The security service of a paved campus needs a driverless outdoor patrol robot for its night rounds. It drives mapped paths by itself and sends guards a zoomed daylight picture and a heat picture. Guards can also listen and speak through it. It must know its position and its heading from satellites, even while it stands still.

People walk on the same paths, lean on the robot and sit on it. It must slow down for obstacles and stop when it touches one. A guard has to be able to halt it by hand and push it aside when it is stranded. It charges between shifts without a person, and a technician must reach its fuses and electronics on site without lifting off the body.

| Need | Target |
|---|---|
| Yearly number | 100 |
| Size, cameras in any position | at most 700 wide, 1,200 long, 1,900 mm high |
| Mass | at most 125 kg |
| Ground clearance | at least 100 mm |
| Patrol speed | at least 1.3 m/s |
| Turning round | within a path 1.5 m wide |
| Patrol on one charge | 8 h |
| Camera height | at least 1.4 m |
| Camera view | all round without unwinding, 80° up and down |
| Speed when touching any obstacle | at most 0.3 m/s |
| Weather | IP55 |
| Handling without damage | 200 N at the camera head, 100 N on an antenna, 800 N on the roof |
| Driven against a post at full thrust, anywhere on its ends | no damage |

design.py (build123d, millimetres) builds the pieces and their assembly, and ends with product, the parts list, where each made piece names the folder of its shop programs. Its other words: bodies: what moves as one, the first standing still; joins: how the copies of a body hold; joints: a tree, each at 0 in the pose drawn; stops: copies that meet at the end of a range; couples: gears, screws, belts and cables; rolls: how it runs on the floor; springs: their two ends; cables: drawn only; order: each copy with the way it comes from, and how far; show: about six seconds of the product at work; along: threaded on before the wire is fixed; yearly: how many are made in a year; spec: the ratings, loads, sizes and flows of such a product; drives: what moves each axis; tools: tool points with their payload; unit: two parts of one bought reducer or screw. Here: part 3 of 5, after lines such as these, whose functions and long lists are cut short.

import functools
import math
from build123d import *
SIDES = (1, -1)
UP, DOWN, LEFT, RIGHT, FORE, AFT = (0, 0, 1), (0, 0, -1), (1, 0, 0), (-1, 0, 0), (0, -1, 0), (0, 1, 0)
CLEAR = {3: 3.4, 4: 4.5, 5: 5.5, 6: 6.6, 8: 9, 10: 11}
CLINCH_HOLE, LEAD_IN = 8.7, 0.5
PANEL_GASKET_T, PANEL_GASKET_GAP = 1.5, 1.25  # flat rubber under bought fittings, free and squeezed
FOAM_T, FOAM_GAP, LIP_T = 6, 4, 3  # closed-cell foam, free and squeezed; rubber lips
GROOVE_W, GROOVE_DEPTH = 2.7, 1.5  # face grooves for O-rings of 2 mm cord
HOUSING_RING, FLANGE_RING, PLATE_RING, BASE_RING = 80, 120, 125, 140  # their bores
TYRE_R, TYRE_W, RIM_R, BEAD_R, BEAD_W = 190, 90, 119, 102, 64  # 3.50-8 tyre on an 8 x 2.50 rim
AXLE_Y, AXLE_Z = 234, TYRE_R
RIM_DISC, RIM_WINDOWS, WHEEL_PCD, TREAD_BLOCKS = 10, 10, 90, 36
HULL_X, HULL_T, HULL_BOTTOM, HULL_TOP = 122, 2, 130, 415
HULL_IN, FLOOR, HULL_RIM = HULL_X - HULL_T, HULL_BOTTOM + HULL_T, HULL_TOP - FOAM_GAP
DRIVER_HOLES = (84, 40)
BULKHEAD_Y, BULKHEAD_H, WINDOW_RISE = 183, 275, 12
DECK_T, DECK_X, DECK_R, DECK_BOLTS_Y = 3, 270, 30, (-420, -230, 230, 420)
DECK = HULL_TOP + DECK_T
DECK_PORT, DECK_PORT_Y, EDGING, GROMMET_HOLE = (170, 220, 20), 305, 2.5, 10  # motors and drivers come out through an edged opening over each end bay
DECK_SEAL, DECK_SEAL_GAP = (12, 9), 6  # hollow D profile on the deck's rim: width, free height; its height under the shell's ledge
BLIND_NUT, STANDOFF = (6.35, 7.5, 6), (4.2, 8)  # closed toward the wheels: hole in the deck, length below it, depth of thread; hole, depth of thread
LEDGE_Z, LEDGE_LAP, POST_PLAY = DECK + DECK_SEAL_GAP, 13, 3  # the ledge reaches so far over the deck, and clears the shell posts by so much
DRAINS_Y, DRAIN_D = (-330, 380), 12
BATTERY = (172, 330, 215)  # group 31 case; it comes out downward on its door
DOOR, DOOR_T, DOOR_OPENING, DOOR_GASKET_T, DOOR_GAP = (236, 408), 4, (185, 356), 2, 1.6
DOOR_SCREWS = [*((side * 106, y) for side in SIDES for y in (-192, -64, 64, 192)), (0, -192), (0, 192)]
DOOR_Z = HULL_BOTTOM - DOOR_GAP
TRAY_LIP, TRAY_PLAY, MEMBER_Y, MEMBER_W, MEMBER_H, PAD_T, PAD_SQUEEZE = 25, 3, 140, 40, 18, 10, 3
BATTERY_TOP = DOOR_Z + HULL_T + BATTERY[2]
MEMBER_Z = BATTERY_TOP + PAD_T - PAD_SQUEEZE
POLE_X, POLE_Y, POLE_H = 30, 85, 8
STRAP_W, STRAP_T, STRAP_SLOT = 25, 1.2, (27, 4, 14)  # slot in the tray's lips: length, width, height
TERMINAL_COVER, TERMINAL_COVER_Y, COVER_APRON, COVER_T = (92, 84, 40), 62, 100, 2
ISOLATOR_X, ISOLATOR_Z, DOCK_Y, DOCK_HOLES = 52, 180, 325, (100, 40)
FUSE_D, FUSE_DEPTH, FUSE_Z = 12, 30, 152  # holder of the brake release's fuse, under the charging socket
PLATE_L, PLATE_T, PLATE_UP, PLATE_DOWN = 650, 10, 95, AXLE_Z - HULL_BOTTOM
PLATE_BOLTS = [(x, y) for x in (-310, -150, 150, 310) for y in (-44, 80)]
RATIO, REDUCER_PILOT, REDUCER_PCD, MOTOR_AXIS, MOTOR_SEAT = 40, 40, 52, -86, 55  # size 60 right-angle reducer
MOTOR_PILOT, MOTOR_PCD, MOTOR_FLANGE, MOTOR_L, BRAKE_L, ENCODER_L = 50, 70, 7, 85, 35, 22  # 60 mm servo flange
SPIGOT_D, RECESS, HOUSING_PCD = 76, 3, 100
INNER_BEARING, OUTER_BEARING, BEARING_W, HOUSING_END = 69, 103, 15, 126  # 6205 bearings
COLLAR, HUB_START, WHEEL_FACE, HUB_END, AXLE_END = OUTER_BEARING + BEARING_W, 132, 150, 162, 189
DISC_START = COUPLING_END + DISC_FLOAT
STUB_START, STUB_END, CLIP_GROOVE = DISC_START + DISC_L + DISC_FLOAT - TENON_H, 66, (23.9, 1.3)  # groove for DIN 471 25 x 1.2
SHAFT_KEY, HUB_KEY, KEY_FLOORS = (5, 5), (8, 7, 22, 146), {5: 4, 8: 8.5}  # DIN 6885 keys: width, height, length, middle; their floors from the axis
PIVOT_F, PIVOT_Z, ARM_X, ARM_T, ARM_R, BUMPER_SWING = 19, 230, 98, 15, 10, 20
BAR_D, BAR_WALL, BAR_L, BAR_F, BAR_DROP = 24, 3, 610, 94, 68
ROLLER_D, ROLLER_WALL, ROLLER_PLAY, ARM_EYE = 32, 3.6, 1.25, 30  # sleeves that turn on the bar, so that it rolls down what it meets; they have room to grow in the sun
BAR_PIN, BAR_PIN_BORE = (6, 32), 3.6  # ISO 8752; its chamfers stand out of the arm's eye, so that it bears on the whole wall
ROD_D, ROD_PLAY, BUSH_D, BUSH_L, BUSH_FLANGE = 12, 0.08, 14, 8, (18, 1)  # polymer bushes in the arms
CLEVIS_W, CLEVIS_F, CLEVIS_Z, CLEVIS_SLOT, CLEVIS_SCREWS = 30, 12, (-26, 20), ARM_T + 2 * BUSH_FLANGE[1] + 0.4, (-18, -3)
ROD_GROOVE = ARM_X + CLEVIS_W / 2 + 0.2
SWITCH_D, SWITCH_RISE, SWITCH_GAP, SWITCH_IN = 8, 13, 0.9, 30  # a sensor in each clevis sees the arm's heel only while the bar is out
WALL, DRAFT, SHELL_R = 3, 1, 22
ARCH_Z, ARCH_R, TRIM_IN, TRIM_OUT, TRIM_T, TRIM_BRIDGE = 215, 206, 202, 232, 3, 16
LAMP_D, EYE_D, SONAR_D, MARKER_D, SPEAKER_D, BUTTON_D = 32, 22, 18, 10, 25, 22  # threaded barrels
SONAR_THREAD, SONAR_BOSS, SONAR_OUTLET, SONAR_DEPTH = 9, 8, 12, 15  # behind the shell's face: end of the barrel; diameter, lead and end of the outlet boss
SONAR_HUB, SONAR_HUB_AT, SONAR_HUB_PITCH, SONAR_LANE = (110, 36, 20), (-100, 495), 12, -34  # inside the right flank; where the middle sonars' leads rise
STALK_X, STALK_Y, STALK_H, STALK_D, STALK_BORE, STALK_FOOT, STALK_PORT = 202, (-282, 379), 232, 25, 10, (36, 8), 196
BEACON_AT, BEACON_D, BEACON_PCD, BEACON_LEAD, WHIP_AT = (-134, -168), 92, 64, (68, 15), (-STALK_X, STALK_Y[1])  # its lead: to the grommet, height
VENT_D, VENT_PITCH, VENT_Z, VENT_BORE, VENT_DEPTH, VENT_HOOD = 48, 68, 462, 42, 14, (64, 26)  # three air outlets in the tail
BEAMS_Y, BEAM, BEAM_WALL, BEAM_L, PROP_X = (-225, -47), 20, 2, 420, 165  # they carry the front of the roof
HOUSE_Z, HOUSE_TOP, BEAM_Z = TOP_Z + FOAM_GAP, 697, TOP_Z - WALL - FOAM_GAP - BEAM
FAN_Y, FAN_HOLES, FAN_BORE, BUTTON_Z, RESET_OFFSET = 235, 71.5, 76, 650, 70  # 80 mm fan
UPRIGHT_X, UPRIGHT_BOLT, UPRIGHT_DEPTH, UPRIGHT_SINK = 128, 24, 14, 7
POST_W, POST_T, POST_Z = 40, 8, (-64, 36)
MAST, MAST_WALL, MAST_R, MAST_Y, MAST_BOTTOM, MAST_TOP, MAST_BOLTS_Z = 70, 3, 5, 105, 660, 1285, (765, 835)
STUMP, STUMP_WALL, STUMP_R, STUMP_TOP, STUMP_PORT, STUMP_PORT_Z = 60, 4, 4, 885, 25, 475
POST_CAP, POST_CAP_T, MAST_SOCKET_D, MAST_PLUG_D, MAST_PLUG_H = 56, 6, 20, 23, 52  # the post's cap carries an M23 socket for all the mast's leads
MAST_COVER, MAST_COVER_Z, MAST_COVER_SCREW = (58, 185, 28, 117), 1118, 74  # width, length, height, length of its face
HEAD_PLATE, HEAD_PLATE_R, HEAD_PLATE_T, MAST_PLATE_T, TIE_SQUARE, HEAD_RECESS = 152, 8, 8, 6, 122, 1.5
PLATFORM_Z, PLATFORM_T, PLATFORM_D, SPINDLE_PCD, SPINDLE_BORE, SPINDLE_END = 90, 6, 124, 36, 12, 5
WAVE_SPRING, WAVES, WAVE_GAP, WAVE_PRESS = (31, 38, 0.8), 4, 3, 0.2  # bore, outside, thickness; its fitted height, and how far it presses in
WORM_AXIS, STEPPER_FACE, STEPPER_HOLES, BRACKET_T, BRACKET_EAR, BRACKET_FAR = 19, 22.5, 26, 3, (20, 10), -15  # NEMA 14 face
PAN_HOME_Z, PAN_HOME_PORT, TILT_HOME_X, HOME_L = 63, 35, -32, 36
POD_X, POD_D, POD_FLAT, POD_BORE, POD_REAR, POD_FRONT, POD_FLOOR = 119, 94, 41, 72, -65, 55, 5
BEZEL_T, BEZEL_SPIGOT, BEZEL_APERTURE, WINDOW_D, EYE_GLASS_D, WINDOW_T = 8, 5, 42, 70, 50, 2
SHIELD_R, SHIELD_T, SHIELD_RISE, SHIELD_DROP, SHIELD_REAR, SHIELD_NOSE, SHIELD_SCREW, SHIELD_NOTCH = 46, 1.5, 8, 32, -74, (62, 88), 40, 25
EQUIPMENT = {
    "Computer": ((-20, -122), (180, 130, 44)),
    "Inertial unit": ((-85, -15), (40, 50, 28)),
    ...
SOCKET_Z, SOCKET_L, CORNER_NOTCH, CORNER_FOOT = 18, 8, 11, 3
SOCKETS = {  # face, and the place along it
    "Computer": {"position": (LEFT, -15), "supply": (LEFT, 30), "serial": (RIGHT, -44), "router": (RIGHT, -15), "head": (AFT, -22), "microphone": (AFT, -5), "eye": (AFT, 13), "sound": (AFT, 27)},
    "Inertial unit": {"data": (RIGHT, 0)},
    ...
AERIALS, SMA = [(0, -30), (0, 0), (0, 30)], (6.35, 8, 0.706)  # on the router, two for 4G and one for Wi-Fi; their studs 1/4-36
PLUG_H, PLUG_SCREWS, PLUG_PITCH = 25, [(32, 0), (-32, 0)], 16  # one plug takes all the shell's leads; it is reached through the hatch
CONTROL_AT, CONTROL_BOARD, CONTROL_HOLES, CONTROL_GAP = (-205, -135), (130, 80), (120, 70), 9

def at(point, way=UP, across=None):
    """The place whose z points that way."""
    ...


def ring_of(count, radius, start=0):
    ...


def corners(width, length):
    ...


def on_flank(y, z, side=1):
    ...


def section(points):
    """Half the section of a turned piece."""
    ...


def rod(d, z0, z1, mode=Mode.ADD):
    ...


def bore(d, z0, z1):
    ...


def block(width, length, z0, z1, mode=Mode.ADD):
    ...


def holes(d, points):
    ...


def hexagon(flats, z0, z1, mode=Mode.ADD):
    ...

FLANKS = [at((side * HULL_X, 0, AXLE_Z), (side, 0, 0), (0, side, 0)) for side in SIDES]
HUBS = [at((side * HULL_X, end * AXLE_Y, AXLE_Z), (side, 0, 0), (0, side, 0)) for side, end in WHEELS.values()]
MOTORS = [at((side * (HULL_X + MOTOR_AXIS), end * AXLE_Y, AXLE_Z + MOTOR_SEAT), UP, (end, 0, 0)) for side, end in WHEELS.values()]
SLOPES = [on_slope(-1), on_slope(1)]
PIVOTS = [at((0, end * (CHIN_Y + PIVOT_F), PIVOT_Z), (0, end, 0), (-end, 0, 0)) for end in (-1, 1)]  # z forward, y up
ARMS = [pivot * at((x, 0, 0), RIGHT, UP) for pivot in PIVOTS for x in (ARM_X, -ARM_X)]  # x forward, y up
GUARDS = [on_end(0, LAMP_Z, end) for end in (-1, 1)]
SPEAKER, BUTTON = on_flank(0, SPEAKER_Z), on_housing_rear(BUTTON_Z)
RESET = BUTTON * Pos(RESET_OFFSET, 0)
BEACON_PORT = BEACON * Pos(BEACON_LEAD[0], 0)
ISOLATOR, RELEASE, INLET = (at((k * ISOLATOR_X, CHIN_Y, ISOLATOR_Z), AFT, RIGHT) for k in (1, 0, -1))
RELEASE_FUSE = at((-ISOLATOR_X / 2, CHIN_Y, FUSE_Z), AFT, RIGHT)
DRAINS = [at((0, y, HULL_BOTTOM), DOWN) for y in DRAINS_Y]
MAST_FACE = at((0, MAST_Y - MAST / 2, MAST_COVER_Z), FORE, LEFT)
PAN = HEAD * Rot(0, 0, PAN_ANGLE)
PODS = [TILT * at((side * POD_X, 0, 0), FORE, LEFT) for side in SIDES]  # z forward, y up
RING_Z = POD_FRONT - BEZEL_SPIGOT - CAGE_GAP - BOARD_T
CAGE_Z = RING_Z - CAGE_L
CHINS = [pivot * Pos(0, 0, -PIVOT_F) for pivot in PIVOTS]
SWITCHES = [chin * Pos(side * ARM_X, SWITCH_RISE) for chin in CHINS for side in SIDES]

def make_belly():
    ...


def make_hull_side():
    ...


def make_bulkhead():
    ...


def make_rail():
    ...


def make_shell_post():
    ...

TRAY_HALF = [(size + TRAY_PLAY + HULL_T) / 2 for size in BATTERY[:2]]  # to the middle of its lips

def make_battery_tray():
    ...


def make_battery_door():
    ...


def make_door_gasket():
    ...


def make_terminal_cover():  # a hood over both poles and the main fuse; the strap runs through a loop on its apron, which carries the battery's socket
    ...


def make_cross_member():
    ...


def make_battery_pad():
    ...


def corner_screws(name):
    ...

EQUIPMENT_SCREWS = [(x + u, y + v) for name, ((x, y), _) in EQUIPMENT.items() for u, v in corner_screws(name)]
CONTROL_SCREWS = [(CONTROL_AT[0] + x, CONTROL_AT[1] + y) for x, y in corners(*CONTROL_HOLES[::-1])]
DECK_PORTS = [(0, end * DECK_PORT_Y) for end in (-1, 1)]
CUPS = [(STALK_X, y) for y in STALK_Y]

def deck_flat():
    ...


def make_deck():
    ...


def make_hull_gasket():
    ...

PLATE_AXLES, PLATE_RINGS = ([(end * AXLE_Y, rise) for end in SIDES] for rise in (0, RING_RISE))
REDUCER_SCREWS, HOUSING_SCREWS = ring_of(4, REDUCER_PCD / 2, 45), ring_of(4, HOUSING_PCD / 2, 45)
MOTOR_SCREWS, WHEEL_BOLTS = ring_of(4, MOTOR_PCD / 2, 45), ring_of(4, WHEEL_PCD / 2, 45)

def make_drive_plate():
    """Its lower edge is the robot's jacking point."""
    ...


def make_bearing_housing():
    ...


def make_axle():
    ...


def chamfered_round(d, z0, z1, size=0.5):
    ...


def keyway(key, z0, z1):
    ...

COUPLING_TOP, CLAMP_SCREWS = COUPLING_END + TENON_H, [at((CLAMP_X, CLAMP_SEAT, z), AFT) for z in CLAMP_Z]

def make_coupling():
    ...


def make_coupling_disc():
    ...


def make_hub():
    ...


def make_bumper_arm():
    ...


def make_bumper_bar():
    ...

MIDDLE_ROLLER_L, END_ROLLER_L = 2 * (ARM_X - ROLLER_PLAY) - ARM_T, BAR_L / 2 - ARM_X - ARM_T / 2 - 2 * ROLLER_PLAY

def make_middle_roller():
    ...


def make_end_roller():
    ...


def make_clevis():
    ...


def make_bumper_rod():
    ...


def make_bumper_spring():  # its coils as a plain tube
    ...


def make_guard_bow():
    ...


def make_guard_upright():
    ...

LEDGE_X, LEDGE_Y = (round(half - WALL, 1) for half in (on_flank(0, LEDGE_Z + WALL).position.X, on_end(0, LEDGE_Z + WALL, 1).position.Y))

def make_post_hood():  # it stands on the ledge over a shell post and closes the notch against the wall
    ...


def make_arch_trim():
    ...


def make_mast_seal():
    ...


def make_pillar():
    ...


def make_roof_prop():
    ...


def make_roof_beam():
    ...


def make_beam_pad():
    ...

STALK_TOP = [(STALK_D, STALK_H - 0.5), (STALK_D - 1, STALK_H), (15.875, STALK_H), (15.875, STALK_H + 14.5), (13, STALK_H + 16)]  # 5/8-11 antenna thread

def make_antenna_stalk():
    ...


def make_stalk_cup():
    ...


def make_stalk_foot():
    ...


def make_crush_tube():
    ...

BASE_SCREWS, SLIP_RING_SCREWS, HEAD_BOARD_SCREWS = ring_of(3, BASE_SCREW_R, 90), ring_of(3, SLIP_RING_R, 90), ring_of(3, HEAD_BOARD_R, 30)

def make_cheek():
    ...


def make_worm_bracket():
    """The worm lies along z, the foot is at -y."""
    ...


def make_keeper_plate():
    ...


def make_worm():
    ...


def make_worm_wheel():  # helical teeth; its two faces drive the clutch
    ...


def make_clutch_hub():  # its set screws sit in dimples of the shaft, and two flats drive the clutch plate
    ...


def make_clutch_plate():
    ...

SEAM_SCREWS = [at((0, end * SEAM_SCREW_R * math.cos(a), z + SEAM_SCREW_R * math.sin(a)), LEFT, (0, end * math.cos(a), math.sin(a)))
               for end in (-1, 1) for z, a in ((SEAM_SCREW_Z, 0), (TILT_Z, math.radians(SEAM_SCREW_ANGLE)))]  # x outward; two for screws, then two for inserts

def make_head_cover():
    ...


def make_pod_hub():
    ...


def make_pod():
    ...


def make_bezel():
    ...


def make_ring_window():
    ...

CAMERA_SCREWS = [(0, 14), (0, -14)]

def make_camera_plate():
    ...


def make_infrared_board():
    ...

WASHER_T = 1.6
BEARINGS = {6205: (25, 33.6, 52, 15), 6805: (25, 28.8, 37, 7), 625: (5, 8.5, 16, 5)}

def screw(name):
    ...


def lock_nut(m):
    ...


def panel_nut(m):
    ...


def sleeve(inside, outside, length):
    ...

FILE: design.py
def bearing_ring(number, outer):
    inside, between, outside, width = BEARINGS[number]
    return sleeve(between + 0.6, outside, width) if outer else sleeve(inside, between, width)


def make_flanged_ring():
    with BuildPart() as part:
        add(bearing_ring(625, True))
        add(sleeve(16, 18, 1))
    return part.part


GASKETS = {"Panel": (BUTTON_D, 29), "Lamp": (LAMP_D, 74), "Sonar": (SONAR_D, 23), "Whip": (16, 30), "Stalk": (20, STALK_FOOT[0]), "Filter": (VENT_D, 62), "Drain": (DRAIN_D, 19), "Fuse": (FUSE_D, 19), "Loudspeaker": (SPEAKER_D, 80)}


def gasket(kind):
    return sleeve(*GASKETS[kind], PANEL_GASKET_T)


@functools.cache
def hex_post(m, length, stud):
    with BuildPart() as part:
        hexagon({3: 5.5, 6: 10}[m], 0, length)
        rod(m, -stud, 0)
        bore(m, length - min(3 * m, length - 2), length)
    return part.part


@functools.cache
def lip_seal(inside, outside, width):
    with BuildPart() as part:
        revolve(section([(outside, 0), (outside, width), (inside + 1, width), (inside, width / 2), (inside + 2, width / 2), (inside + 3, width - 1.2), (outside - 2.4, width - 1.2), (outside - 2.4, 0)]), axis=Axis.Z)
    return part.part


@functools.cache
def o_ring(inside, cord):
    with BuildPart() as part:
        Torus((inside + cord) / 2, cord / 2)
    return part.part


def make_hub_key():
    width, height, length, middle = HUB_KEY
    with BuildPart() as part:
        with BuildSketch(Plane(at((KEY_FLOORS[width], 0, middle), LEFT, UP))):
            SlotOverall(length, width)
        extrude(amount=height)
    return part.part


def make_circlip():
    with BuildPart() as part:
        add(sleeve(CLIP_GROOVE[0], 28.8, 1.2))
        with Locations((13, 0)):
            block(6, 3, 0, 1.2, Mode.SUBTRACT)
    return part.part


def make_e_clip():
    with BuildPart() as part:
        add(sleeve(9, 18.5, 1.1))
        with Locations((6, 0)):
            block(12, 7.6, 0, 1.1, Mode.SUBTRACT)
    return part.part


def make_clinch_nut():
    with BuildPart() as part:
        revolve(section([(6, -0.9), (CLINCH_HOLE, -0.9), (CLINCH_HOLE, 0), (11, 0), (11, 4), (6, 4)]), axis=Axis.Z)
    return part.part


def make_blind_nut():  # without the knurl and undercut that the deck flows into
    hole, length, depth = BLIND_NUT
    with BuildPart() as part:
        revolve(section([(4, -0.9), (hole, -0.9), (hole, 0), (8, 0), (8, 2), (5.6, 2), (5.6, length), (0, length), (0, depth), (4, depth)]), axis=Axis.Z)
    return part.part


STANDOFF_H = DECK_T + CONTROL_GAP


def make_standoff():  # without its sunk head and the undercut that the deck flows into
    with BuildPart() as part:
        rod(STANDOFF[0], 0, STANDOFF_H)
        bore(3, STANDOFF_H - STANDOFF[1], STANDOFF_H)
    return part.part


def make_wave_spring():  # its nested turns as one
    inside, outside, thickness = WAVE_SPRING
    swing = (WAVE_GAP - thickness) / 2 + WAVE_PRESS
    with BuildLine() as rims:
        for d in (inside, outside):
            Spline(*[(x, y, swing * math.cos(math.pi * k / 4)) for k, (x, y) in enumerate(ring_of(8 * WAVES, d / 2))], periodic=True)
    with BuildPart() as part:
        extrude(Pos(0, 0, (WAVE_GAP - thickness) / 2) * Face.make_surface_from_curves(*rims.edges()), amount=thickness, dir=UP)
    return part.part


def make_insert():
    with BuildPart() as part:
        rod(4, -4, 0)
        bore(3, -4, 0)
    return part.part


def make_magnet():
    with BuildPart() as part:
        rod(4, 0, 2)
    return part.part


def make_bar_plug():
    inside = BAR_D - 2 * BAR_WALL
    with BuildPart() as part:
        revolve(section([(0, 3), (ARM_EYE - 4, 3), (ARM_EYE, 1), (ARM_EYE, 0), (inside + 0.5, 0), (inside + 0.5, -19), (inside - 1, -20), (inside - 4, -20), (inside - 4, 0), (0, 0)]), axis=Axis.Z)
    return part.part


def make_pivot_bush():
    with BuildPart() as part:
        add(sleeve(ROD_D, *BUSH_FLANGE))
        rod(BUSH_D + 0.04, BUSH_FLANGE[1] - BUSH_L, 0)
        bore(ROD_D, -BUSH_L, 0)
    return part.part


@functools.cache
def dowel(d, length):
    with BuildPart() as part:
        revolve(section([(0, 0), *chamfered_round(d, 0, length, d / 10), (0, length)]), axis=Axis.Z)
    return part.part


@functools.cache
def grommet(hole, panel, inside):
    with BuildPart() as part:
        revolve(section([(inside, -2), (hole - 1, -2), (1.08 * hole, 0), (hole, 0), (hole, panel), (1.1 * hole + 2, panel), (1.1 * hole + 2, panel + 2), (inside, panel + 2)]), axis=Axis.Z)
    return part.part


def make_port_grommet():
    with BuildPart() as part:
        with BuildSketch(Plane.XY.offset(-EDGING)):
            RectangleRounded(*[size + k * EDGING for size, k in zip(DECK_PORT, (2, 2, 1))])
            RectangleRounded(*[size - k * EDGING for size, k in zip(DECK_PORT, (2, 2, 1))], mode=Mode.SUBTRACT)
        extrude(amount=DECK_T + 2 * EDGING)
        with BuildSketch():
            Rectangle(2 * DECK_PORT[0], 2 * DECK_PORT[1])
            RectangleRounded(*DECK_PORT, mode=Mode.SUBTRACT)
        extrude(amount=DECK_T, mode=Mode.SUBTRACT)
    return part.part


def make_deck_seal():  # at its free height and without its hollow
    width, height = DECK_SEAL
    with BuildPart() as part:
        with BuildSketch(Plane.XZ):
            with Locations((DECK_X - width / 2, height - width / 2)):
                Circle(width / 2, arc_size=180, align=(Align.CENTER, Align.MIN))
                Rectangle(width, height - width / 2, align=(Align.CENTER, Align.MAX))
        sweep(path=deck_flat().face().outer_wire())
    return part.part


def make_air_filter():
    """A hood that is open downward, with room for a mat in its barrel."""
    hood, depth = VENT_HOOD
    with BuildPart() as part:
        panel_part(VENT_D, VENT_DEPTH, [(hood, 0), (hood, depth - 4), (hood - 6, depth), (0, depth)])
        bore(VENT_BORE, -VENT_DEPTH, depth - 3)
        with Locations((0, -hood / 2)):
            block(VENT_BORE - 2, hood, 5, depth - 3, Mode.SUBTRACT)
    return part.part


@functools.cache
def mat(d, thickness):
    with BuildPart() as part:
        rod(d, 0, thickness)
    return part.part


def make_drain_plug():
    with BuildPart() as part:
        panel_part(DRAIN_D, 8, [(19, 0), (19, 3), (17, 4), (0, 4)])
    return part.part

# Bought units: wheels and drives


def make_tyre():
    shoulder, bead = TYRE_R - 19, BEAD_W / 2
    with BuildPart() as part:
        with BuildSketch(Plane.XZ):
            with BuildLine():
                for wall in (0, 7):
                    ThreePointArc((shoulder - wall / 2, 41 - wall), (TYRE_R - wall, 0), (shoulder - wall / 2, wall - 41))
                    for way in SIDES:
                        ThreePointArc((shoulder - wall / 2, way * (41 - wall)), (148, way * (TYRE_W / 2 - wall)), (RIM_R + 0.5, way * (bead - wall)))
                        Line((RIM_R + 0.5, way * (bead - wall)), (BEAD_R, way * (bead - wall)))
                for way in SIDES:
                    Line((BEAD_R, way * bead), (BEAD_R, way * (bead - 7)))
            make_face()
        revolve(axis=Axis.Z)
        with BuildSketch(Plane.XZ):
            with Locations((TYRE_R, 8), (TYRE_R, -8)):
                Rectangle(7, 3)
        revolve(axis=Axis.Z, mode=Mode.SUBTRACT)
        with Locations(*[Rot(0, 0, 360 * (k + way / 4) / TREAD_BLOCKS) * Pos(TYRE_R - 5, 0, way * 26) * Rot(0, -way * 28, 0) * Rot(way * 30, 0, 0) for k in range(TREAD_BLOCKS) for way in SIDES]):
            Box(8, 5, 30, mode=Mode.SUBTRACT)
    return part.part


def make_rim():
    bead = BEAD_W / 2
    half = [(2 * BEAD_R - 16, 12), (2 * BEAD_R, 20), (2 * BEAD_R, bead), (2 * RIM_R, bead), (2 * RIM_R, bead + 4), (2 * RIM_R - 4, bead + 5), (2 * BEAD_R + 2, bead + 4), (2 * BEAD_R - 8, bead - 2), (2 * BEAD_R - 10, 21), (2 * BEAD_R - 26, RIM_DISC)]
    with BuildPart() as part:
        revolve(section([*half, (52, RIM_DISC), (52, RIM_DISC + 7), (44.1, RIM_DISC + 7), (44.1, 0), (2 * BEAD_R - 26, 0), *[(d, -z) for d, z in reversed(half)]]), axis=Axis.Z)
        with BuildSketch():
            with BuildSketch(mode=Mode.PRIVATE) as window:
                Polygon((59, -9), (85, -17), (85, 17), (59, 9), align=None)
                fillet(window.vertices(), 7)
            with PolarLocations(0, RIM_WINDOWS):
                add(window.sketch)
        extrude(amount=RIM_DISC, mode=Mode.SUBTRACT)
        with Locations(*WHEEL_BOLTS):
            bore(CLEAR[10], 0, RIM_DISC)
        with Locations(Rot(0, 0, 180 / RIM_WINDOWS) * at((BEAD_R - 9, 0, 16), (-1, 0, 1))):  # valve
            rod(8, -2, 22)
    return part.part


def make_hub_cap():
    with BuildPart() as part:
        revolve(section([(52, 0), (58, 0), (56, 28), (50, 32), (0, 33), (0, 31), (48, 30), (52, 26)]), axis=Axis.Z)
    return part.part


def make_reducer():
    with BuildPart() as part:
        rod(60, MOTOR_AXIS + 30, 0)
        rod(REDUCER_PILOT - 0.04, 0, 3)
        with Locations((0, (MOTOR_SEAT - 30) / 2)):
            block(60, MOTOR_SEAT + 30, MOTOR_AXIS - 30, MOTOR_AXIS + 30)
        bore(17.1, -8, 3)
        bore(41, -50.2, -7.8)
        bore(12.1, MOTOR_AXIS, -50)
        with Locations(*REDUCER_SCREWS):
            bore(5, 0, -11)
        with Locations(at((0, MOTOR_SEAT, MOTOR_AXIS), AFT, LEFT)):
            bore(MOTOR_PILOT, 0, -3.5)
            bore(24.1, 0, -63.2)
            bore(28.1, -11.9, -20.1)
            with Locations(*MOTOR_SCREWS):
                bore(4, 0, -11)
    return part.part


def shaft_key(z0, z1):
    with Locations((6.5, 0)):
        block(5, 5, z0, z1)


def make_reducer_output():
    with BuildPart() as part:
        revolve(section([(0, MOTOR_AXIS + 12.5), (12, MOTOR_AXIS + 12.5), (12, -50), (40, -50), (40, -8), (17, -8), (17, 5), (13.98, 5), (13.98, 34.5), (13, 35), (0, 35)]), axis=Axis.Z)
        shaft_key(8, 33)
    return part.part


def make_reducer_input():
    with BuildPart() as part:
        rod(24, -63, -5)
        rod(28, -20, -12)
        bore(14, -31, -5)
        keyway(SHAFT_KEY, -31, -5)
    return part.part


MOTOR_PLUGS = {"power": (MOTOR_L - 15, 7), "brake": (MOTOR_L + BRAKE_L / 2, 4), "encoder": (MOTOR_L + BRAKE_L + ENCODER_L / 2, 5)}  # height, cable
MOTOR_PLUG_Y = 38


def motor_plug(name):
    with Locations(at((0, 0, MOTOR_PLUGS[name][0]), AFT)):
        rod(MOTOR_PLUGS[name][1] + 8, 20, MOTOR_PLUG_Y)


def make_motor_stator():
    with BuildPart() as part:
        block(60, 60, 0, MOTOR_L)
        with Locations(*corners(52, 52)):
            block(12, 12, MOTOR_FLANGE, MOTOR_L, Mode.SUBTRACT)
        rod(MOTOR_PILOT - 0.04, -3, 0)
        motor_plug("power")
        bore(14.1, -3, MOTOR_L)
        bore(31, 14.8, MOTOR_L - 9.8)
        with Locations(*MOTOR_SCREWS):
            bore(CLEAR[4], 0, MOTOR_FLANGE)
    return part.part


def make_motor_rotor():
    with BuildPart() as part:
        rod(13.98, -30, MOTOR_L)
        rod(30, 15, MOTOR_L - 10)
        rod(10, MOTOR_L, MOTOR_L + BRAKE_L + 12)
        shaft_key(-28, -8)
    return part.part


def make_motor_brake():
    with BuildPart() as part:
        rod(56, MOTOR_L, MOTOR_L + BRAKE_L)
        motor_plug("brake")
        bore(14.6, MOTOR_L, MOTOR_L + 1)
        bore(10.2, MOTOR_L, MOTOR_L + BRAKE_L)
    return part.part


def make_motor_encoder():
    with BuildPart() as part:
        rod(50, MOTOR_L + BRAKE_L, MOTOR_L + BRAKE_L + ENCODER_L)
        motor_plug("encoder")
        bore(10.2, MOTOR_L + BRAKE_L, MOTOR_L + BRAKE_L + 13)
    return part.part


DRIVER, DRIVER_BUS, DRIVER_SAFE, DRIVER_SPEED, DRIVER_OUT = (150, 60, 32), (14, 15), (34, 15), (54, 15), {"power": (28, -14), "brake": (45, -14), "encoder": (62, -14)}


def make_motor_driver():
    with BuildPart() as part:
        block(*DRIVER[:2], 0, DRIVER[2])
        with Locations(*[(side * x, y) for side in SIDES for x, y in (DRIVER_BUS, DRIVER_SAFE, *DRIVER_OUT.values())], DRIVER_SPEED):
            rod(13, DRIVER[2], DRIVER[2] + SOCKET_L)
        with Locations(*corners(*DRIVER_HOLES)):
            bore(4, 0, 8)
    return part.part


# Bought units: supply and equipment

POLES = [(POLE_X, POLE_Y), (-POLE_X, POLE_Y)]
FUSE_H, FUSE_REACH, LUG_T, LUG_L = 19, 28, 3, 30


def make_battery():
    with BuildPart() as part:
        block(*BATTERY[:2], 0, BATTERY[2])
        fillet(part.edges(), 5)
        with Locations(*[(x, y, BATTERY[2] + POLE_H) for x, y in POLES]):
            rod(20, -POLE_H, 0)
            bore(8, -16, 0)
    return part.part


def make_main_fuse():
    """A bar from the battery's pole, and on it the fuse with an insulated terminal of its own."""
    with BuildPart() as part:
        with Locations((0, -FUSE_REACH / 2)):
            block(22, FUSE_REACH + 22, 0, LUG_T)
        bore(8.4, 0, LUG_T)
        with Locations((0, -FUSE_REACH)):
            block(22, 22, LUG_T, FUSE_H)
            bore(8, FUSE_H - 15, FUSE_H)
    return part.part


def make_cable_lug():
    with BuildPart() as part:
        rod(18, 0, LUG_T)
        with Locations((0, 9)):
            block(9, 14, 0, LUG_T)
        with Locations(at((0, 0, 4), AFT)):
            rod(10, 13, LUG_L)
        bore(8.4, 0, LUG_T)
    return part.part


def make_battery_strap():
    """Over the battery and the apron of its cover; each end is looped through the slot in a lip of the tray."""
    half, top, slot = BATTERY[0] / 2, HULL_T + BATTERY[2] + COVER_T, STRAP_SLOT[2] + STRAP_SLOT[1] / 2
    lip = TRAY_HALF[0] + HULL_T / 2 - half
    with BuildPart() as part:
        with BuildSketch(Plane.XZ):
            RectangleRounded(2 * (half + STRAP_T), 2 * (top + STRAP_T), 5 + STRAP_T)
            RectangleRounded(2 * half, 2 * top, 5, mode=Mode.SUBTRACT)
            with Locations((0, slot)):
                Rectangle(4 * half, 2 * top, align=(Align.CENTER, Align.MAX), mode=Mode.SUBTRACT)
            with Locations(*[(side * (half + (lip + STRAP_T) / 2), (slot + TRAY_LIP) / 2) for side in SIDES]):
                Rectangle(lip + STRAP_T, TRAY_LIP - slot + 2 * STRAP_T)
                Rectangle(lip - STRAP_T, TRAY_LIP - slot, mode=Mode.SUBTRACT)
        extrude(amount=STRAP_W / 2, both=True)
    return part.part


CONNECTOR, CONNECTOR_Y, CONNECTOR_POLE = (50, 28, 22), -50, 14  # each half; where they meet
LOOP_X, LOOP_Y, LOOP_Z = 103, (-70, 10, 50, 110), 260  # the plug's leads hang between battery and hull side


def make_battery_connector():
    with BuildPart() as part:
        with Locations((0, CONNECTOR[1] / 2)):
            block(*CONNECTOR[:2], 0, CONNECTOR[2])
        fillet(part.edges().filter_by(Axis.Y), 3)
    return part.part


def make_isolator():
    with BuildPart() as part:
        rod(46, -38, -HULL_T - PANEL_GASKET_GAP)
        rod(BUTTON_D, -38, 12)
        block(20, 6, 12, 32)
        with Locations((12, 0), (-12, 0)):
            rod(10, -48, -38)
    return part.part


def panel_part(barrel, depth, outline):
    """A barrel behind the panel, and a turned head on a gasket in front of it."""
    revolve(section([(0, -depth), (barrel, -depth), *[(d, z + PANEL_GASKET_GAP) for d, z in ((barrel, 0), *outline)]]), axis=Axis.Z)


def make_charging_socket():
    with BuildPart() as part:
        panel_part(BUTTON_D, 28, [(32, 0), (32, 3), (26, 3), (26, 11), (0, 11)])
    return part.part


RELEASE_DEPTH = 34


def make_brake_release():
    with BuildPart() as part:
        panel_part(BUTTON_D, RELEASE_DEPTH, [(29, 0), (29, 4), (20, 6), (20, 10), (0, 10)])
        block(2, 9, 5, 12, Mode.SUBTRACT)
    return part.part


def make_release_fuse():
    with BuildPart() as part:
        panel_part(FUSE_D, FUSE_DEPTH, [(19, 0), (19, 3), (15, 3), (14, 11), (0, 11)])
    return part.part


DOCK_POLES, DOCK_BLOCK = [(24, 0), (-24, 0)], (120, 60, 12)


def make_dock_block():
    with BuildPart() as part:
        block(*DOCK_BLOCK[:2], -DOCK_BLOCK[2], 0)
        rod(16, 0, 12)
        with Locations(*DOCK_POLES):
            bore(8, -DOCK_BLOCK[2], -2)
        with Locations(*corners(*DOCK_HOLES)):
            bore(4, -10, 0)
    return part.part


def make_dock_gasket():
    with BuildPart() as part:
        with BuildSketch():
            Rectangle(*DOCK_BLOCK[:2])
            holes(16, [(0, 0)])
            holes(CLEAR[4], corners(*DOCK_HOLES))
        extrude(amount=PANEL_GASKET_T)
    return part.part


def make_dock_contacts():
    with BuildPart() as part:
        with Locations(*DOCK_POLES):
            block(36, 54, -DOCK_BLOCK[2] - 3, -DOCK_BLOCK[2])
            rod(8, -DOCK_BLOCK[2], -2)
    return part.part


SWITCH_OUT = PIVOT_F - ARM_R - SWITCH_GAP


def make_bumper_switch():
    with BuildPart() as part:
        rod(SWITCH_D, -SWITCH_IN, SWITCH_OUT)
    return part.part


def socket_place(name, socket):
    way, along = SOCKETS[name][socket]
    width, length, height = EQUIPMENT[name][1]
    if way == UP:
        return Pos(*along, height)
    return at((way[0] * width / 2 + abs(way[1]) * along, way[1] * length / 2 + abs(way[0]) * along, SOCKET_Z), way)


def equipment(name, fins=0):
    width, length, height = EQUIPMENT[name][1]
    with BuildPart() as part:
        block(width, length, 0, height)
        fillet(part.edges().filter_by(Axis.Z), 3)
        if fins:
            with GridLocations((width - 16) / (fins - 1), 0, fins, 1):
                block(4, length, height - 6, height, Mode.SUBTRACT)
        with Locations(*[socket_place(name, socket) for socket in SOCKETS[name]]):
            rod(12, 0, SOCKET_L)
        with Locations(*corner_screws(name)):
            block(CORNER_NOTCH, CORNER_NOTCH, CORNER_FOOT, height, Mode.SUBTRACT)
            bore(CLEAR[4], 0, CORNER_FOOT)
    return part.part


AERIAL_SEATS = [Pos(x, y, EQUIPMENT["Router"][1][2]) for x, y in AERIALS]


def make_router():
    with BuildPart() as part:
        add(equipment("Router"))
        with Locations(*AERIAL_SEATS):
            rod(SMA[0], 0, SMA[1])
    return part.part


def make_router_antenna():
    with BuildPart() as part:
        revolve(section([(0, SMA[1] + 1), (SMA[0], SMA[1] + 1), (SMA[0], 0), (11, 0), (11, 30), (8, 104), (6, 106), (0, 106)]), axis=Axis.Z)
    return part.part


SHELL_SOCKET = EQUIPMENT["Shell socket"][1]


def make_shell_socket():
    with BuildPart() as part:
        add(equipment("Shell socket"))
        block(50.2, 50.2, SHELL_SOCKET[2] - 6, SHELL_SOCKET[2], Mode.SUBTRACT)
        with Locations(*PLUG_SCREWS):
            bore(4, SHELL_SOCKET[2] - 12, SHELL_SOCKET[2])
    return part.part


def make_shell_plug():
    with BuildPart() as part:
        block(*SHELL_SOCKET[:2], 0, PLUG_H)
        fillet(part.edges().filter_by(Axis.Z), 3)
        block(50, 50, -5.5, 0)
        chamfer(part.edges().group_by(Axis.Z)[0], 1)
        with Locations(*PLUG_SCREWS):
            bore(CLEAR[4], 0, PLUG_H)
    return part.part


MAST_SOCKET_L, MAST_SOCKET_HEX, MAST_SOCKET_H = POST_CAP_T + 2, 4, 18


def make_mast_socket():
    with BuildPart() as part:
        rod(MAST_SOCKET_D, -MAST_SOCKET_L, 0)
        hexagon(27, 0, MAST_SOCKET_HEX)
        rod(MAST_PLUG_D, MAST_SOCKET_HEX, MAST_SOCKET_H)
    return part.part


def make_mast_plug():
    with BuildPart() as part:
        revolve(section([(MAST_PLUG_D, 8), (28, 8), (28, 26), (24, 28), (24, MAST_PLUG_H), (0, MAST_PLUG_H), (0, MAST_SOCKET_H), (MAST_PLUG_D, MAST_SOCKET_H)]), axis=Axis.Z)
    return part.part


# Bought units on the body

LAMP_DEPTH, EYE_DEPTH, MARKER_DEPTH, SPEAKER_DEPTH, BUTTON_DEPTH, WHIP_DEPTH, ANTENNA_PLUG, FAN = 45, 33, 12, 30, 42, 14, 27, (80, 25)


def make_headlamp():
    with BuildPart() as part:
        panel_part(LAMP_D, LAMP_DEPTH, [(74, 0), (74, 3), (68, 7), (56, 7), (54, 1), (0, 1)])
    return part.part


def make_headlamp_lens():
    with BuildPart() as part:
        with BuildSketch(Plane.XZ):
            with BuildLine():
                Polyline((0, 11), (0, 1), (27, 1), (27, 3))
                RadiusArc((27, 3), (0, 11), -50)
            make_face()
        revolve(axis=Axis.Z)
    return part.part


def make_front_camera():
    with BuildPart() as part:
        panel_part(EYE_D, EYE_DEPTH, [(29, 0), (28, 4), (18, 4), (16, 2), (0, 3)])
    return part.part


def make_sonar():
    """Its lead leaves sideways from a boss behind the thread; folded back it lies within the barrel, and passes hole and nut with its plug."""
    with BuildPart() as part:
        panel_part(SONAR_D, SONAR_THREAD, [(23, 0), (21, 2.5), (15, 2.5), (15, 1.5), (0, 1.5)])
        with Locations((0, -SONAR_BOSS / 2)):
            rod(SONAR_BOSS, -SONAR_DEPTH, -SONAR_THREAD)
    return part.part


def sonar_sockets():
    """On the hub: one for each sonar in turn, and last the one to the shell's plug."""
    length, height, depth = SONAR_HUB
    front, rear = ([at((end * length / 2, end * k * SONAR_HUB_PITCH, -depth / 2), (end, 0, 0)) for k in (1, 0, -1)] for end in SIDES)
    return [*front, at((-length / 4, -height / 2, -depth / 2), FORE), *rear, at((-length / 4, 0, -depth), DOWN)]


def make_sonar_hub():
    with BuildPart() as part:
        block(*SONAR_HUB[:2], -SONAR_HUB[2], 0)
        fillet(part.edges().group_by(Axis.Z)[0], 3)
        with Locations(*sonar_sockets()):
            rod(9, 0, SOCKET_L)
    return part.part


MARKER = (52, 26, 10)


def make_marker_gasket():
    with BuildPart() as part:
        with BuildSketch():
            RectangleRounded(*MARKER)
            holes(MARKER_D, [(0, 0)])
        extrude(amount=PANEL_GASKET_T)
    return part.part


def make_marker_lamp():
    with BuildPart() as part:
        with BuildSketch(Plane.XY.offset(PANEL_GASKET_GAP)):
            RectangleRounded(*MARKER)
        extrude(amount=9)
        fillet(part.edges().group_by(Axis.Z)[-1], 5)
        rod(MARKER_D, -MARKER_DEPTH, PANEL_GASKET_GAP)
    return part.part


def make_loudspeaker():
    with BuildPart() as part:
        panel_part(SPEAKER_D, SPEAKER_DEPTH, [(80, 0), (80, 2), (74, 5), (0, 5)])
        with Locations((0, 0), *ring_of(6, 9), *ring_of(12, 18), *ring_of(18, 27)):
            bore(5, 3, 7)
    return part.part


def make_stop_button():
    with BuildPart() as part:
        panel_part(BUTTON_D, BUTTON_DEPTH, [(30, 0), (30, 6), (20, 8), (20, 14), (40, 14), (40, 21), (32, 25), (0, 26)])
    return part.part


def make_reset_button():
    with BuildPart() as part:
        panel_part(BUTTON_D, BUTTON_DEPTH, [(29, 0), (29, 5), (22, 6), (22, 8), (0, 8)])
    return part.part


def make_beacon_base():
    with BuildPart() as part:
        revolve(section([(0, 0), (BEACON_D, 0), (BEACON_D, 22), (BEACON_D - 2, 24), (30, 24), (30, 70), (0, 70)]), axis=Axis.Z)
        with Locations(*ring_of(3, BEACON_PCD / 2)):
            bore(4, 0, 9)
    return part.part


def make_beacon_gasket():
    with BuildPart() as part:
        with BuildSketch():
            Circle(BEACON_D / 2)
            holes(CLEAR[4], ring_of(3, BEACON_PCD / 2))
        extrude(amount=PANEL_GASKET_T)
    return part.part


def make_beacon_lens():
    with BuildPart() as part:
        ribs = [(90 - 0.06 * (z - 24) - 1.6 * (k % 2), z) for k, z in enumerate(range(24, 94, 5))]
        revolve(section([(82, 24), *ribs, (85, 95), (80, 98), (0, 98), (0, 95), (79, 95)]), axis=Axis.Z)
    return part.part


def make_satellite_antenna():
    with BuildPart() as part:
        with BuildSketch(Plane.XZ):
            with BuildLine():
                Polyline((0, 59), (0, 0), (16, 0), (18, 14), (30, 23), (66, 33), (69, 35), (69, 39))
                RadiusArc((69, 39), (0, 59), -130)
            make_face()
        revolve(axis=Axis.Z)
        with Locations((0, -ANTENNA_PLUG)):
            rod(10, 0, 25)
        bore(STALK_TOP[2][0], 0, 18)
    return part.part


def make_whip_base():
    with BuildPart() as part:
        panel_part(16, WHIP_DEPTH, [(30, 0), (28, 40), (18, 50), (0, 50)])
    return part.part


def make_whip_coil():
    with BuildPart() as part:
        revolve(section([(0, 50), (16, 50), (14, 110), (8, 122), (0, 122)]), axis=Axis.Z)
    return part.part


def make_whip():
    with BuildPart() as part:
        rod(3.5, 122, 570)
        rod(7, 570, 580)
    return part.part


def make_fan():
    with BuildPart() as part:
        block(FAN[0], FAN[0], -FAN[1], 0)
        bore(FAN_BORE, -FAN[1], 0)
        rod(32, -FAN[1] + 2, 0)
        with PolarLocations(27, 4):
            block(24, 3, -2, 0)
        with PolarLocations(26, 7), Locations(Pos(0, 0, -13) * Rot(40, 0, 0)):
            Box(22, 18, 1.2)
        with Locations(*corners(FAN_HOLES, FAN_HOLES)):
            bore(4, -11, 0)
    return part.part


MICROPHONE_Z, MICROPHONE_Y, MICROPHONE_L = 1, -44, 20


def make_microphone():
    with BuildPart() as part:
        with Locations((0, MICROPHONE_Y)):
            block(26, MICROPHONE_L, MICROPHONE_Z, MAST_COVER[2] - WALL)
    return part.part


# Bought units in the head

STEPPER_L, STEPPER_PLUG, SLIP_RING_Z, SLIP_RING_ENDS = 26, (-21, STEPPER_FACE + 19.5), HEAD_RECESS - HEAD_PLATE_T, (-34, 13)


def make_stepper():
    with BuildPart() as part:
        block(35.2, 35.2, STEPPER_FACE, STEPPER_FACE + STEPPER_L)
        chamfer(part.edges().filter_by(Axis.Z), 3)
        rod(21.96, STEPPER_FACE - 2, STEPPER_FACE)
        with Locations((STEPPER_PLUG[0] + 2, 0)):
            block(4, 14, STEPPER_PLUG[1] - 3, STEPPER_PLUG[1] + 3)
        bore(5.1, STEPPER_FACE - 2, STEPPER_FACE + 5)
        bore(17, STEPPER_FACE + 4.8, STEPPER_FACE + 21.2)
        with Locations(*corners(STEPPER_HOLES, STEPPER_HOLES)):
            bore(3, STEPPER_FACE, STEPPER_FACE + 4.5)
    return part.part


def make_stepper_rotor():
    with BuildPart() as part:
        rod(4.98, STEPPER_FACE - 20, STEPPER_FACE + 5)
        rod(16.6, STEPPER_FACE + 5, STEPPER_FACE + 21)
    return part.part


def make_slip_ring():
    with BuildPart() as part:
        rod(44, SLIP_RING_Z - 2.5, SLIP_RING_Z)
        rod(22, SLIP_RING_ENDS[0], SLIP_RING_Z)
        bore(SPINDLE_BORE, SLIP_RING_ENDS[0] + 4, SLIP_RING_Z)
        with Locations(*SLIP_RING_SCREWS):
            bore(CLEAR[3], SLIP_RING_Z - 2.5, SLIP_RING_Z)
    return part.part


def make_slip_ring_rotor():
    with BuildPart() as part:
        rod(SPINDLE_BORE - 0.1, SLIP_RING_ENDS[0] + 4.2, SLIP_RING_ENDS[1])
    return part.part


def make_home_switch():
    with BuildPart() as part:
        rod(6, 0, HOME_L)
    return part.part


CAMERA_PLUG, CAMERA_LAMP_PLUG = (17, CAGE_Z - 6), (-23.5, 15)


def camera(lens):
    with BuildPart() as part:
        block(44, 46, CAGE_Z, RING_Z - 8)
        revolve(section([(0, RING_Z - 8), (lens, RING_Z - 8), (lens, POD_FRONT + 4), (lens - 6, POD_FRONT + 4), (lens - 8, POD_FRONT), (0, POD_FRONT + 2)]), axis=Axis.Z)
        with Locations(*[(side * CAMERA_PLUG[0], 0) for side in SIDES]):
            rod(8, CAMERA_PLUG[1], CAGE_Z)
        with Locations(at((0, 0, CAMERA_LAMP_PLUG[1]), RIGHT)):
            rod(6, 0, -CAMERA_LAMP_PLUG[0])
        with Locations(*CAMERA_SCREWS):
            bore(3, CAGE_Z, CAGE_Z + 7)
    return part.part


def make_zoom_camera():
    return camera(38)


def make_thermal_camera():
    return camera(34)


def make_eye_glass():
    with BuildPart() as part:
        rod(EYE_GLASS_D, 0, WINDOW_T)
    return part.part


def spread(places, points, z=0, flip=False):
    """The places of a pattern on each of several faces; flip turns the part over."""
    return [place * Pos(x, y, z) * Rot(180 * flip, 0, 0) for place in places for x, y in points]


def along(places, *heights, flip=False):
    return [place * Pos(0, 0, z) * Rot(180 * flip, 0, 0) for place in places for z in heights]


HERE = [Location()]
SPRING_SEATS = spread(CHINS, [(ARM_X, -BAR_DROP), (-ARM_X, -BAR_DROP)])
BARS = [pivot * at((0, -BAR_DROP, BAR_F), LEFT, DOWN) for pivot in PIVOTS]  # y up
END_ROLLER_X = BAR_L / 2 - ROLLER_PLAY - END_ROLLER_L / 2
MEMBERS = [at((0, end * MEMBER_Y, MEMBER_Z), UP, AFT) for end in (-1, 1)]
PLUS, MINUS = (Pos(x, y, BATTERY_TOP + POLE_H) for x, y in POLES)
LUGS = [place * Rot(0, 0, 180) for place in (PLUS * Pos(0, -FUSE_REACH, FUSE_H), MINUS)]
DOCK = Pos(0, DOCK_Y, HULL_BOTTOM - PANEL_GASKET_GAP)
SEATED = Pos(0, 0, PANEL_GASKET_GAP)
CONNECTOR_SEAT = Pos(0, CONNECTOR_Y, BATTERY_TOP + COVER_T)
FOOT = Pos(0, MAST_Y, DECK)
MAST_BOLTS = [at((0, MAST_Y + end * MAST / 2, z), (0, end, 0)) for end in (-1, 1) for z in MAST_BOLTS_Z]
BEAMS = [Pos(0, y, BEAM_Z + BEAM / 2) for y in BEAMS_Y]
COWL = Pos(0, FAN_Y, HOUSE_TOP)
UPRIGHTS = [guard * at((side * UPRIGHT_X, 0, 0), RIGHT, UP) for guard in GUARDS for side in SIDES]
TRIMS = [on_flank(0, ARCH_Z, 1), on_flank(0, ARCH_Z, -1) * Pos(0, 0, TRIM_T) * Rot(0, 180, 0)]
COVERS = [PAN, PAN * Rot(0, 0, 180)]
SEAMS = [cover * place for places in (SEAM_SCREWS[:2], SEAM_SCREWS[2:]) for cover in COVERS for place in places]
HOODS = [Pos(side * UPRIGHT_X, end * LEDGE_Y, LEDGE_Z + WALL) * Rot(0, 0, 90 - 90 * end) for end in (-1, 1) for side in SIDES]
CAP = Pos(0, MAST_Y, STUMP_TOP + POST_CAP_T)
BEZELS = along(PODS, POD_FRONT)
SHIELD_FIXINGS = [pod * at((side * POD_FLAT, 0, end * SHIELD_SCREW), (side, 0, 0)) for pod, side in zip(PODS, SIDES) for end in SIDES]
SHIELD_GAP = SHIELD_R - POD_FLAT
ON_DECK = {name: Pos(*place, DECK) for name, (place, _) in EQUIPMENT.items()}
SHELL_PLUG = ON_DECK["Shell socket"] * Pos(0, 0, SHELL_SOCKET[2])

if __name__ == "__main__":
    hull_side, bulkhead, rail, shell_post, clinch_nut, drive_plate = make_hull_side(), make_bulkhead(), make_rail(), make_shell_post(), make_clinch_nut(), make_drive_plate()
    reducer, reducer_input, reducer_output, motor_driver = make_reducer(), make_reducer_input(), make_reducer_output(), make_motor_driver()
    motor_stator, motor_rotor, motor_brake, motor_encoder = make_motor_stator(), make_motor_rotor(), make_motor_brake(), make_motor_encoder()
    bearing_housing, axle, coupling, hub, circlip, rim, tyre, hub_cap = make_bearing_housing(), make_axle(), make_coupling(), make_hub(), make_circlip(), make_rim(), make_tyre(), make_hub_cap()
    clevis, bumper_arm, bumper_bar, bumper_rod, bumper_spring = make_clevis(), make_bumper_arm(), make_bumper_bar(), make_bumper_rod(), make_bumper_spring()
    bar_plug, e_clip, bumper_switch, cross_member, battery_pad = make_bar_plug(), make_e_clip(), make_bumper_switch(), make_cross_member(), make_battery_pad()
    cable_lug, arch_trim, headlamp, headlamp_lens, sonar, marker_lamp = make_cable_lug(), make_arch_trim(), make_headlamp(), make_headlamp_lens(), make_sonar(), make_marker_lamp()
    antenna_stalk, stalk_foot, satellite_antenna, pillar, guard_bow, guard_upright = make_antenna_stalk(), make_stalk_foot(), make_satellite_antenna(), make_pillar(), make_guard_bow(), make_guard_upright()
    cheek, worm_bracket, worm, worm_wheel, stepper, stepper_rotor, magnet = make_cheek(), make_worm_bracket(), make_worm(), make_worm_wheel(), make_stepper(), make_stepper_rotor(), make_magnet()
    home_switch, head_cover, pod_hub, pod, bezel, ring_window, eye_glass = make_home_switch(), make_head_cover(), make_pod_hub(), make_pod(), make_bezel(), make_ring_window(), make_eye_glass()
    infrared_board, camera_plate, crush_tube, stalk_cup, flanged_ring, marker_gasket = make_infrared_board(), make_camera_plate(), make_crush_tube(), make_stalk_cup(), make_flanged_ring(), make_marker_gasket()
    coupling_disc, hub_key, pivot_bush, middle_roller, end_roller, drain_plug = make_coupling_disc(), make_hub_key(), make_pivot_bush(), make_middle_roller(), make_end_roller(), make_drain_plug()
    roof_prop, roof_beam, beam_pad, air_filter, mast_seal, router_antenna, battery_connector = make_roof_prop(), make_roof_beam(), make_beam_pad(), make_air_filter(), make_mast_seal(), make_router_antenna(), make_battery_connector()
    port_grommet, post_hood, clutch_hub, clutch_plate, wave_spring, keeper_plate = make_port_grommet(), make_post_hood(), make_clutch_hub(), make_clutch_plate(), make_wave_spring(), make_keeper_plate()
    blind_nut, standoff = make_blind_nut(), make_standoff()

    assembly = Compound(children=[
        Location() * make_belly(),  # Belly-1
        *[place * Pos(0, -AXLE_Z, -HULL_T) * hull_side for place in FLANKS],  # Hull side
        *[at((0, end * BULKHEAD_Y + HULL_T / 2, FLOOR), FORE, LEFT) * bulkhead for end in (-1, 1)],  # Bulkhead
        *[place * cross_member for place in MEMBERS],  # Cross member
        *[at((side * HULL_X, 0, HULL_TOP), DOWN, (side, 0, 0)) * rail for side in SIDES],  # Rail
        *[place * shell_post for place in spread(GUARDS, [(UPRIGHT_X, 0), (-UPRIGHT_X, 0)], -WALL - POST_T)],  # Shell post
        *[place * clinch_nut for place in spread(FLANKS, PLATE_BOLTS, -HULL_T, flip=True)],  # Plate nut
        *[place * clinch_nut for place in spread(HERE, DOOR_SCREWS, FLOOR)],  # Door nut
        *[place * drain_plug for place in DRAINS],  # Drain plug
        *[place * gasket("Drain") for place in DRAINS],  # Drain gasket
        *[place * panel_nut(DRAIN_D) for place in along(DRAINS, -HULL_T, flip=True)],  # Drain nut

        *[place * drive_plate for place in FLANKS],  # Drive plate
        *[place * o_ring(PLATE_RING, 2) for place in spread(FLANKS, PLATE_RINGS, GROOVE_DEPTH / 2)],  # Plate O-ring
        *[place * screw("Plate screw") for place in spread(FLANKS, PLATE_BOLTS, PLATE_T)],  # Plate screw
        *[place * reducer for place in HUBS],  # Reducer
        *[place * reducer_output for place in HUBS],  # Reducer output
        *[place * reducer_input for place in MOTORS],  # Reducer input
        *[place * screw("Reducer screw") for place in spread(HUBS, REDUCER_SCREWS, PLATE_T - RECESS)],  # Reducer screw
        *[place * motor_stator for place in MOTORS],  # Motor stator
        *[place * motor_rotor for place in MOTORS],  # Motor rotor
        *[place * motor_brake for place in MOTORS],  # Motor brake
        *[place * motor_encoder for place in MOTORS],  # Motor encoder
        *[place * screw("Motor screw") for place in spread(MOTORS, MOTOR_SCREWS, MOTOR_FLANGE)],  # Motor screw
        *[place * coupling for place in HUBS],  # Coupling

        *[hub_place * place * screw("Clamp screw") for hub_place in HUBS for place in CLAMP_SCREWS],  # Clamp screw
        *[place * coupling_disc for place in along(HUBS, DISC_START)],  # Coupling disc
        *[place * o_ring(HOUSING_RING, 2) for place in along(HUBS, PLATE_T - GROOVE_DEPTH / 2)],  # Housing O-ring
        *[place * bearing_housing for place in HUBS],  # Bearing housing
        *[place * sleeve(6.4, 12, WASHER_T) for place in spread(HUBS, HOUSING_SCREWS, 2 * PLATE_T)],  # Housing washer
        *[place * screw("Housing screw") for place in spread(HUBS, HOUSING_SCREWS, 2 * PLATE_T + WASHER_T)],  # Housing screw
        *[place * bearing_ring(6205, True) for place in along(HUBS, INNER_BEARING, OUTER_BEARING)],  # Axle bearing outer ring
        *[place * bearing_ring(6205, False) for place in along(HUBS, INNER_BEARING, OUTER_BEARING)],  # Axle bearing inner ring
        *[place * lip_seal(32, 52, 7) for place in along(HUBS, HOUSING_END - 7.5)],  # Axle seal
        *[place * axle for place in HUBS],  # Axle
        *[place * circlip for place in along(HUBS, INNER_BEARING - 1.2)],  # Axle circlip
        *[place * hub_key for place in HUBS],  # Hub key
        *[place * hub for place in HUBS],  # Hub
        *[place * sleeve(17, 40, 6) for place in along(HUBS, HUB_END)],  # Axle washer
        *[place * lock_nut(16) for place in along(HUBS, HUB_END + 6)],  # Axle nut
        *[place * rim for place in along(HUBS, WHEEL_FACE)],  # Rim
        *[place * tyre for place in along(HUBS, WHEEL_FACE)],  # Tyre
        *[place * screw("Wheel bolt") for place in spread(HUBS, WHEEL_BOLTS, WHEEL_FACE + RIM_DISC)],  # Wheel bolt
        *[place * hub_cap for place in along(HUBS, WHEEL_FACE + RIM_DISC)],  # Hub cap
        *[place * motor_driver for place in SLOPES],  # Motor driver
        *[place * screw("Driver screw") for place in spread(SLOPES, corners(*DRIVER_HOLES), -HULL_T, flip=True)],  # Driver screw

        *[place * clevis for place in ARMS],  # Clevis
        *[place * screw("Clevis screw") for place in spread(CHINS, [(side * ARM_X, y) for side in SIDES for y in CLEVIS_SCREWS], -HULL_T, flip=True)],  # Clevis screw
        *[place * screw("Spring peg") for place in SPRING_SEATS],  # Spring peg
        *[place * lock_nut(4) for place in along(SPRING_SEATS, -HULL_T, flip=True)],  # Peg nut
        *[place * bumper_spring for place in SPRING_SEATS],  # Bumper spring
        *[place * bumper_switch for place in SWITCHES],  # Bumper switch
        *[place * panel_nut(SWITCH_D) for place in along(SWITCHES, -HULL_T, flip=True)],  # Switch nut
        *[place * bumper_arm for place in ARMS],  # Bumper arm
        *[arm * Rot(turn, 0, 0) * Pos(0, 0, ARM_T / 2) * pivot_bush for arm in ARMS for turn in (0, 180)],  # Pivot bush
        *[place * bumper_bar for place in BARS],  # Bumper bar
        *[arm * at((BAR_F, -BAR_DROP - BAR_PIN[1] / 2, 0), AFT) * sleeve(BAR_PIN_BORE, *BAR_PIN) for arm in ARMS],  # Bar pin
        *[place * middle_roller for place in BARS],  # Middle roller
        *[place * end_roller for place in along(BARS, END_ROLLER_X, -END_ROLLER_X)],  # End roller
        *[bar * Rot(turn, 0, 0) * Pos(0, 0, BAR_L / 2) * bar_plug for bar in BARS for turn in (0, 180)],  # Bar plug
        *[pivot * at((0, 0, 0), LEFT) * bumper_rod for pivot in PIVOTS],  # Bumper rod
        *[pivot * at((side * (ROD_GROOVE + 0.1), 0, 0), (side, 0, 0), AFT) * e_clip for pivot in PIVOTS for side in SIDES],  # Rod clip

        DOCK * make_dock_block(),  # Dock block-1
        DOCK * make_dock_contacts(),  # Dock contacts-1
        DOCK * make_dock_gasket(),  # Dock gasket-1
        *[place * screw("Dock screw") for place in spread([DOCK * SEATED], corners(*DOCK_HOLES), HULL_T)],  # Dock screw
        *[place * gasket("Panel") for place in (*along([ISOLATOR], -HULL_T, flip=True), INLET, GUARDS[0], BUTTON, RESET, RELEASE)],  # Panel gasket
        ISOLATOR * make_isolator(),  # Isolator-1
        INLET * make_charging_socket(),  # Charging socket-1
        RELEASE * make_brake_release(),  # Brake release-1
        RELEASE_FUSE * make_release_fuse(),  # Release fuse-1
        RELEASE_FUSE * gasket("Fuse"),  # Fuse gasket-1
        along([RELEASE_FUSE], -HULL_T, flip=True)[0] * panel_nut(FUSE_D),  # Fuse nut-1
        *[place * panel_nut(22) for place in (ISOLATOR, *along([INLET], -HULL_T, flip=True), *along([GUARDS[0], BUTTON, RESET], -WALL, flip=True), *along([RELEASE], -HULL_T, flip=True))],  # Panel nut
        Location((0, 0, DOOR_Z - DOOR_T)) * make_battery_door(),  # Battery door-1
        Location((0, 0, DOOR_Z)) * make_door_gasket(),  # Door gasket-1
        Location((0, 0, DOOR_Z)) * make_battery_tray(),  # Battery tray-1
        *[place * screw("Door screw") for place in spread(HERE, DOOR_SCREWS, DOOR_Z - DOOR_T, flip=True)],  # Door screw
        Location((0, 0, DOOR_Z + HULL_T)) * make_battery(),  # Battery-1
        Location((0, 0, DOOR_Z)) * make_battery_strap(),  # Battery strap-1
        *[place * battery_pad for place in along(MEMBERS, -PAD_T)],  # Battery pad
        PLUS * make_main_fuse(),  # Main fuse-1
        *[place * cable_lug for place in LUGS],  # Cable lug
        *[place * screw("Terminal bolt") for place in along([PLUS, *LUGS], LUG_T)],  # Terminal bolt
        Location((0, TERMINAL_COVER_Y, BATTERY_TOP)) * make_terminal_cover(),  # Terminal cover-1
        CONNECTOR_SEAT * battery_connector,  # Battery socket-1
        CONNECTOR_SEAT * Rot(0, 0, 180) * battery_connector,  # Battery plug-1

        Location((0, 0, HULL_TOP)) * make_deck(),  # Deck-1
        Location((0, 0, DECK)) * make_deck_seal(),  # Deck seal-1
        Location((0, 0, HULL_TOP - FOAM_T)) * make_hull_gasket(),  # Hull gasket-1
        *[place * stalk_cup for place in spread(HERE, CUPS, DECK)],  # Stalk cup
        *[place * screw("Cup screw") for place in spread(HERE, CUPS, HULL_TOP, flip=True)],  # Cup screw
        *[place * port_grommet for place in spread(HERE, DECK_PORTS, HULL_TOP)],  # Port grommet
        *[place * grommet(GROMMET_HOLE, DECK_T, 4) for place in along([MAST_FACE], -MAST_WALL) + along([BEACON_PORT], -WALL)],  # Cable grommet
        ON_DECK["Computer"] * equipment("Computer", fins=21),  # Computer-1
        ON_DECK["Inertial unit"] * equipment("Inertial unit"),  # Inertial unit-1
        ON_DECK["Satellite receiver"] * equipment("Satellite receiver"),  # Satellite receiver-1
        ON_DECK["Router"] * make_router(),  # Router-1
        *[ON_DECK["Router"] * place * router_antenna for place in AERIAL_SEATS],  # Router antenna
        ON_DECK["Fuse block"] * equipment("Fuse block"),  # Fuse block-1
        ON_DECK["Converter"] * equipment("Converter", fins=7),  # Converter-1
        ON_DECK["Safety relay"] * equipment("Safety relay"),  # Safety relay-1
        ON_DECK["Contactor"] * equipment("Contactor"),  # Contactor-1
        ON_DECK["Shell socket"] * make_shell_socket(),  # Shell socket-1
        SHELL_PLUG * make_shell_plug(),  # Shell plug-1
        *[place * screw("Plug screw") for place in spread([SHELL_PLUG], PLUG_SCREWS, PLUG_H)],  # Plug screw
        *[place * blind_nut for place in spread(HERE, EQUIPMENT_SCREWS, HULL_TOP, flip=True)],  # Equipment nut
        *[place * screw("Equipment screw") for place in spread(HERE, EQUIPMENT_SCREWS, DECK + CORNER_FOOT)],  # Equipment screw
        *[place * standoff for place in spread(HERE, CONTROL_SCREWS, HULL_TOP)],  # Control standoff
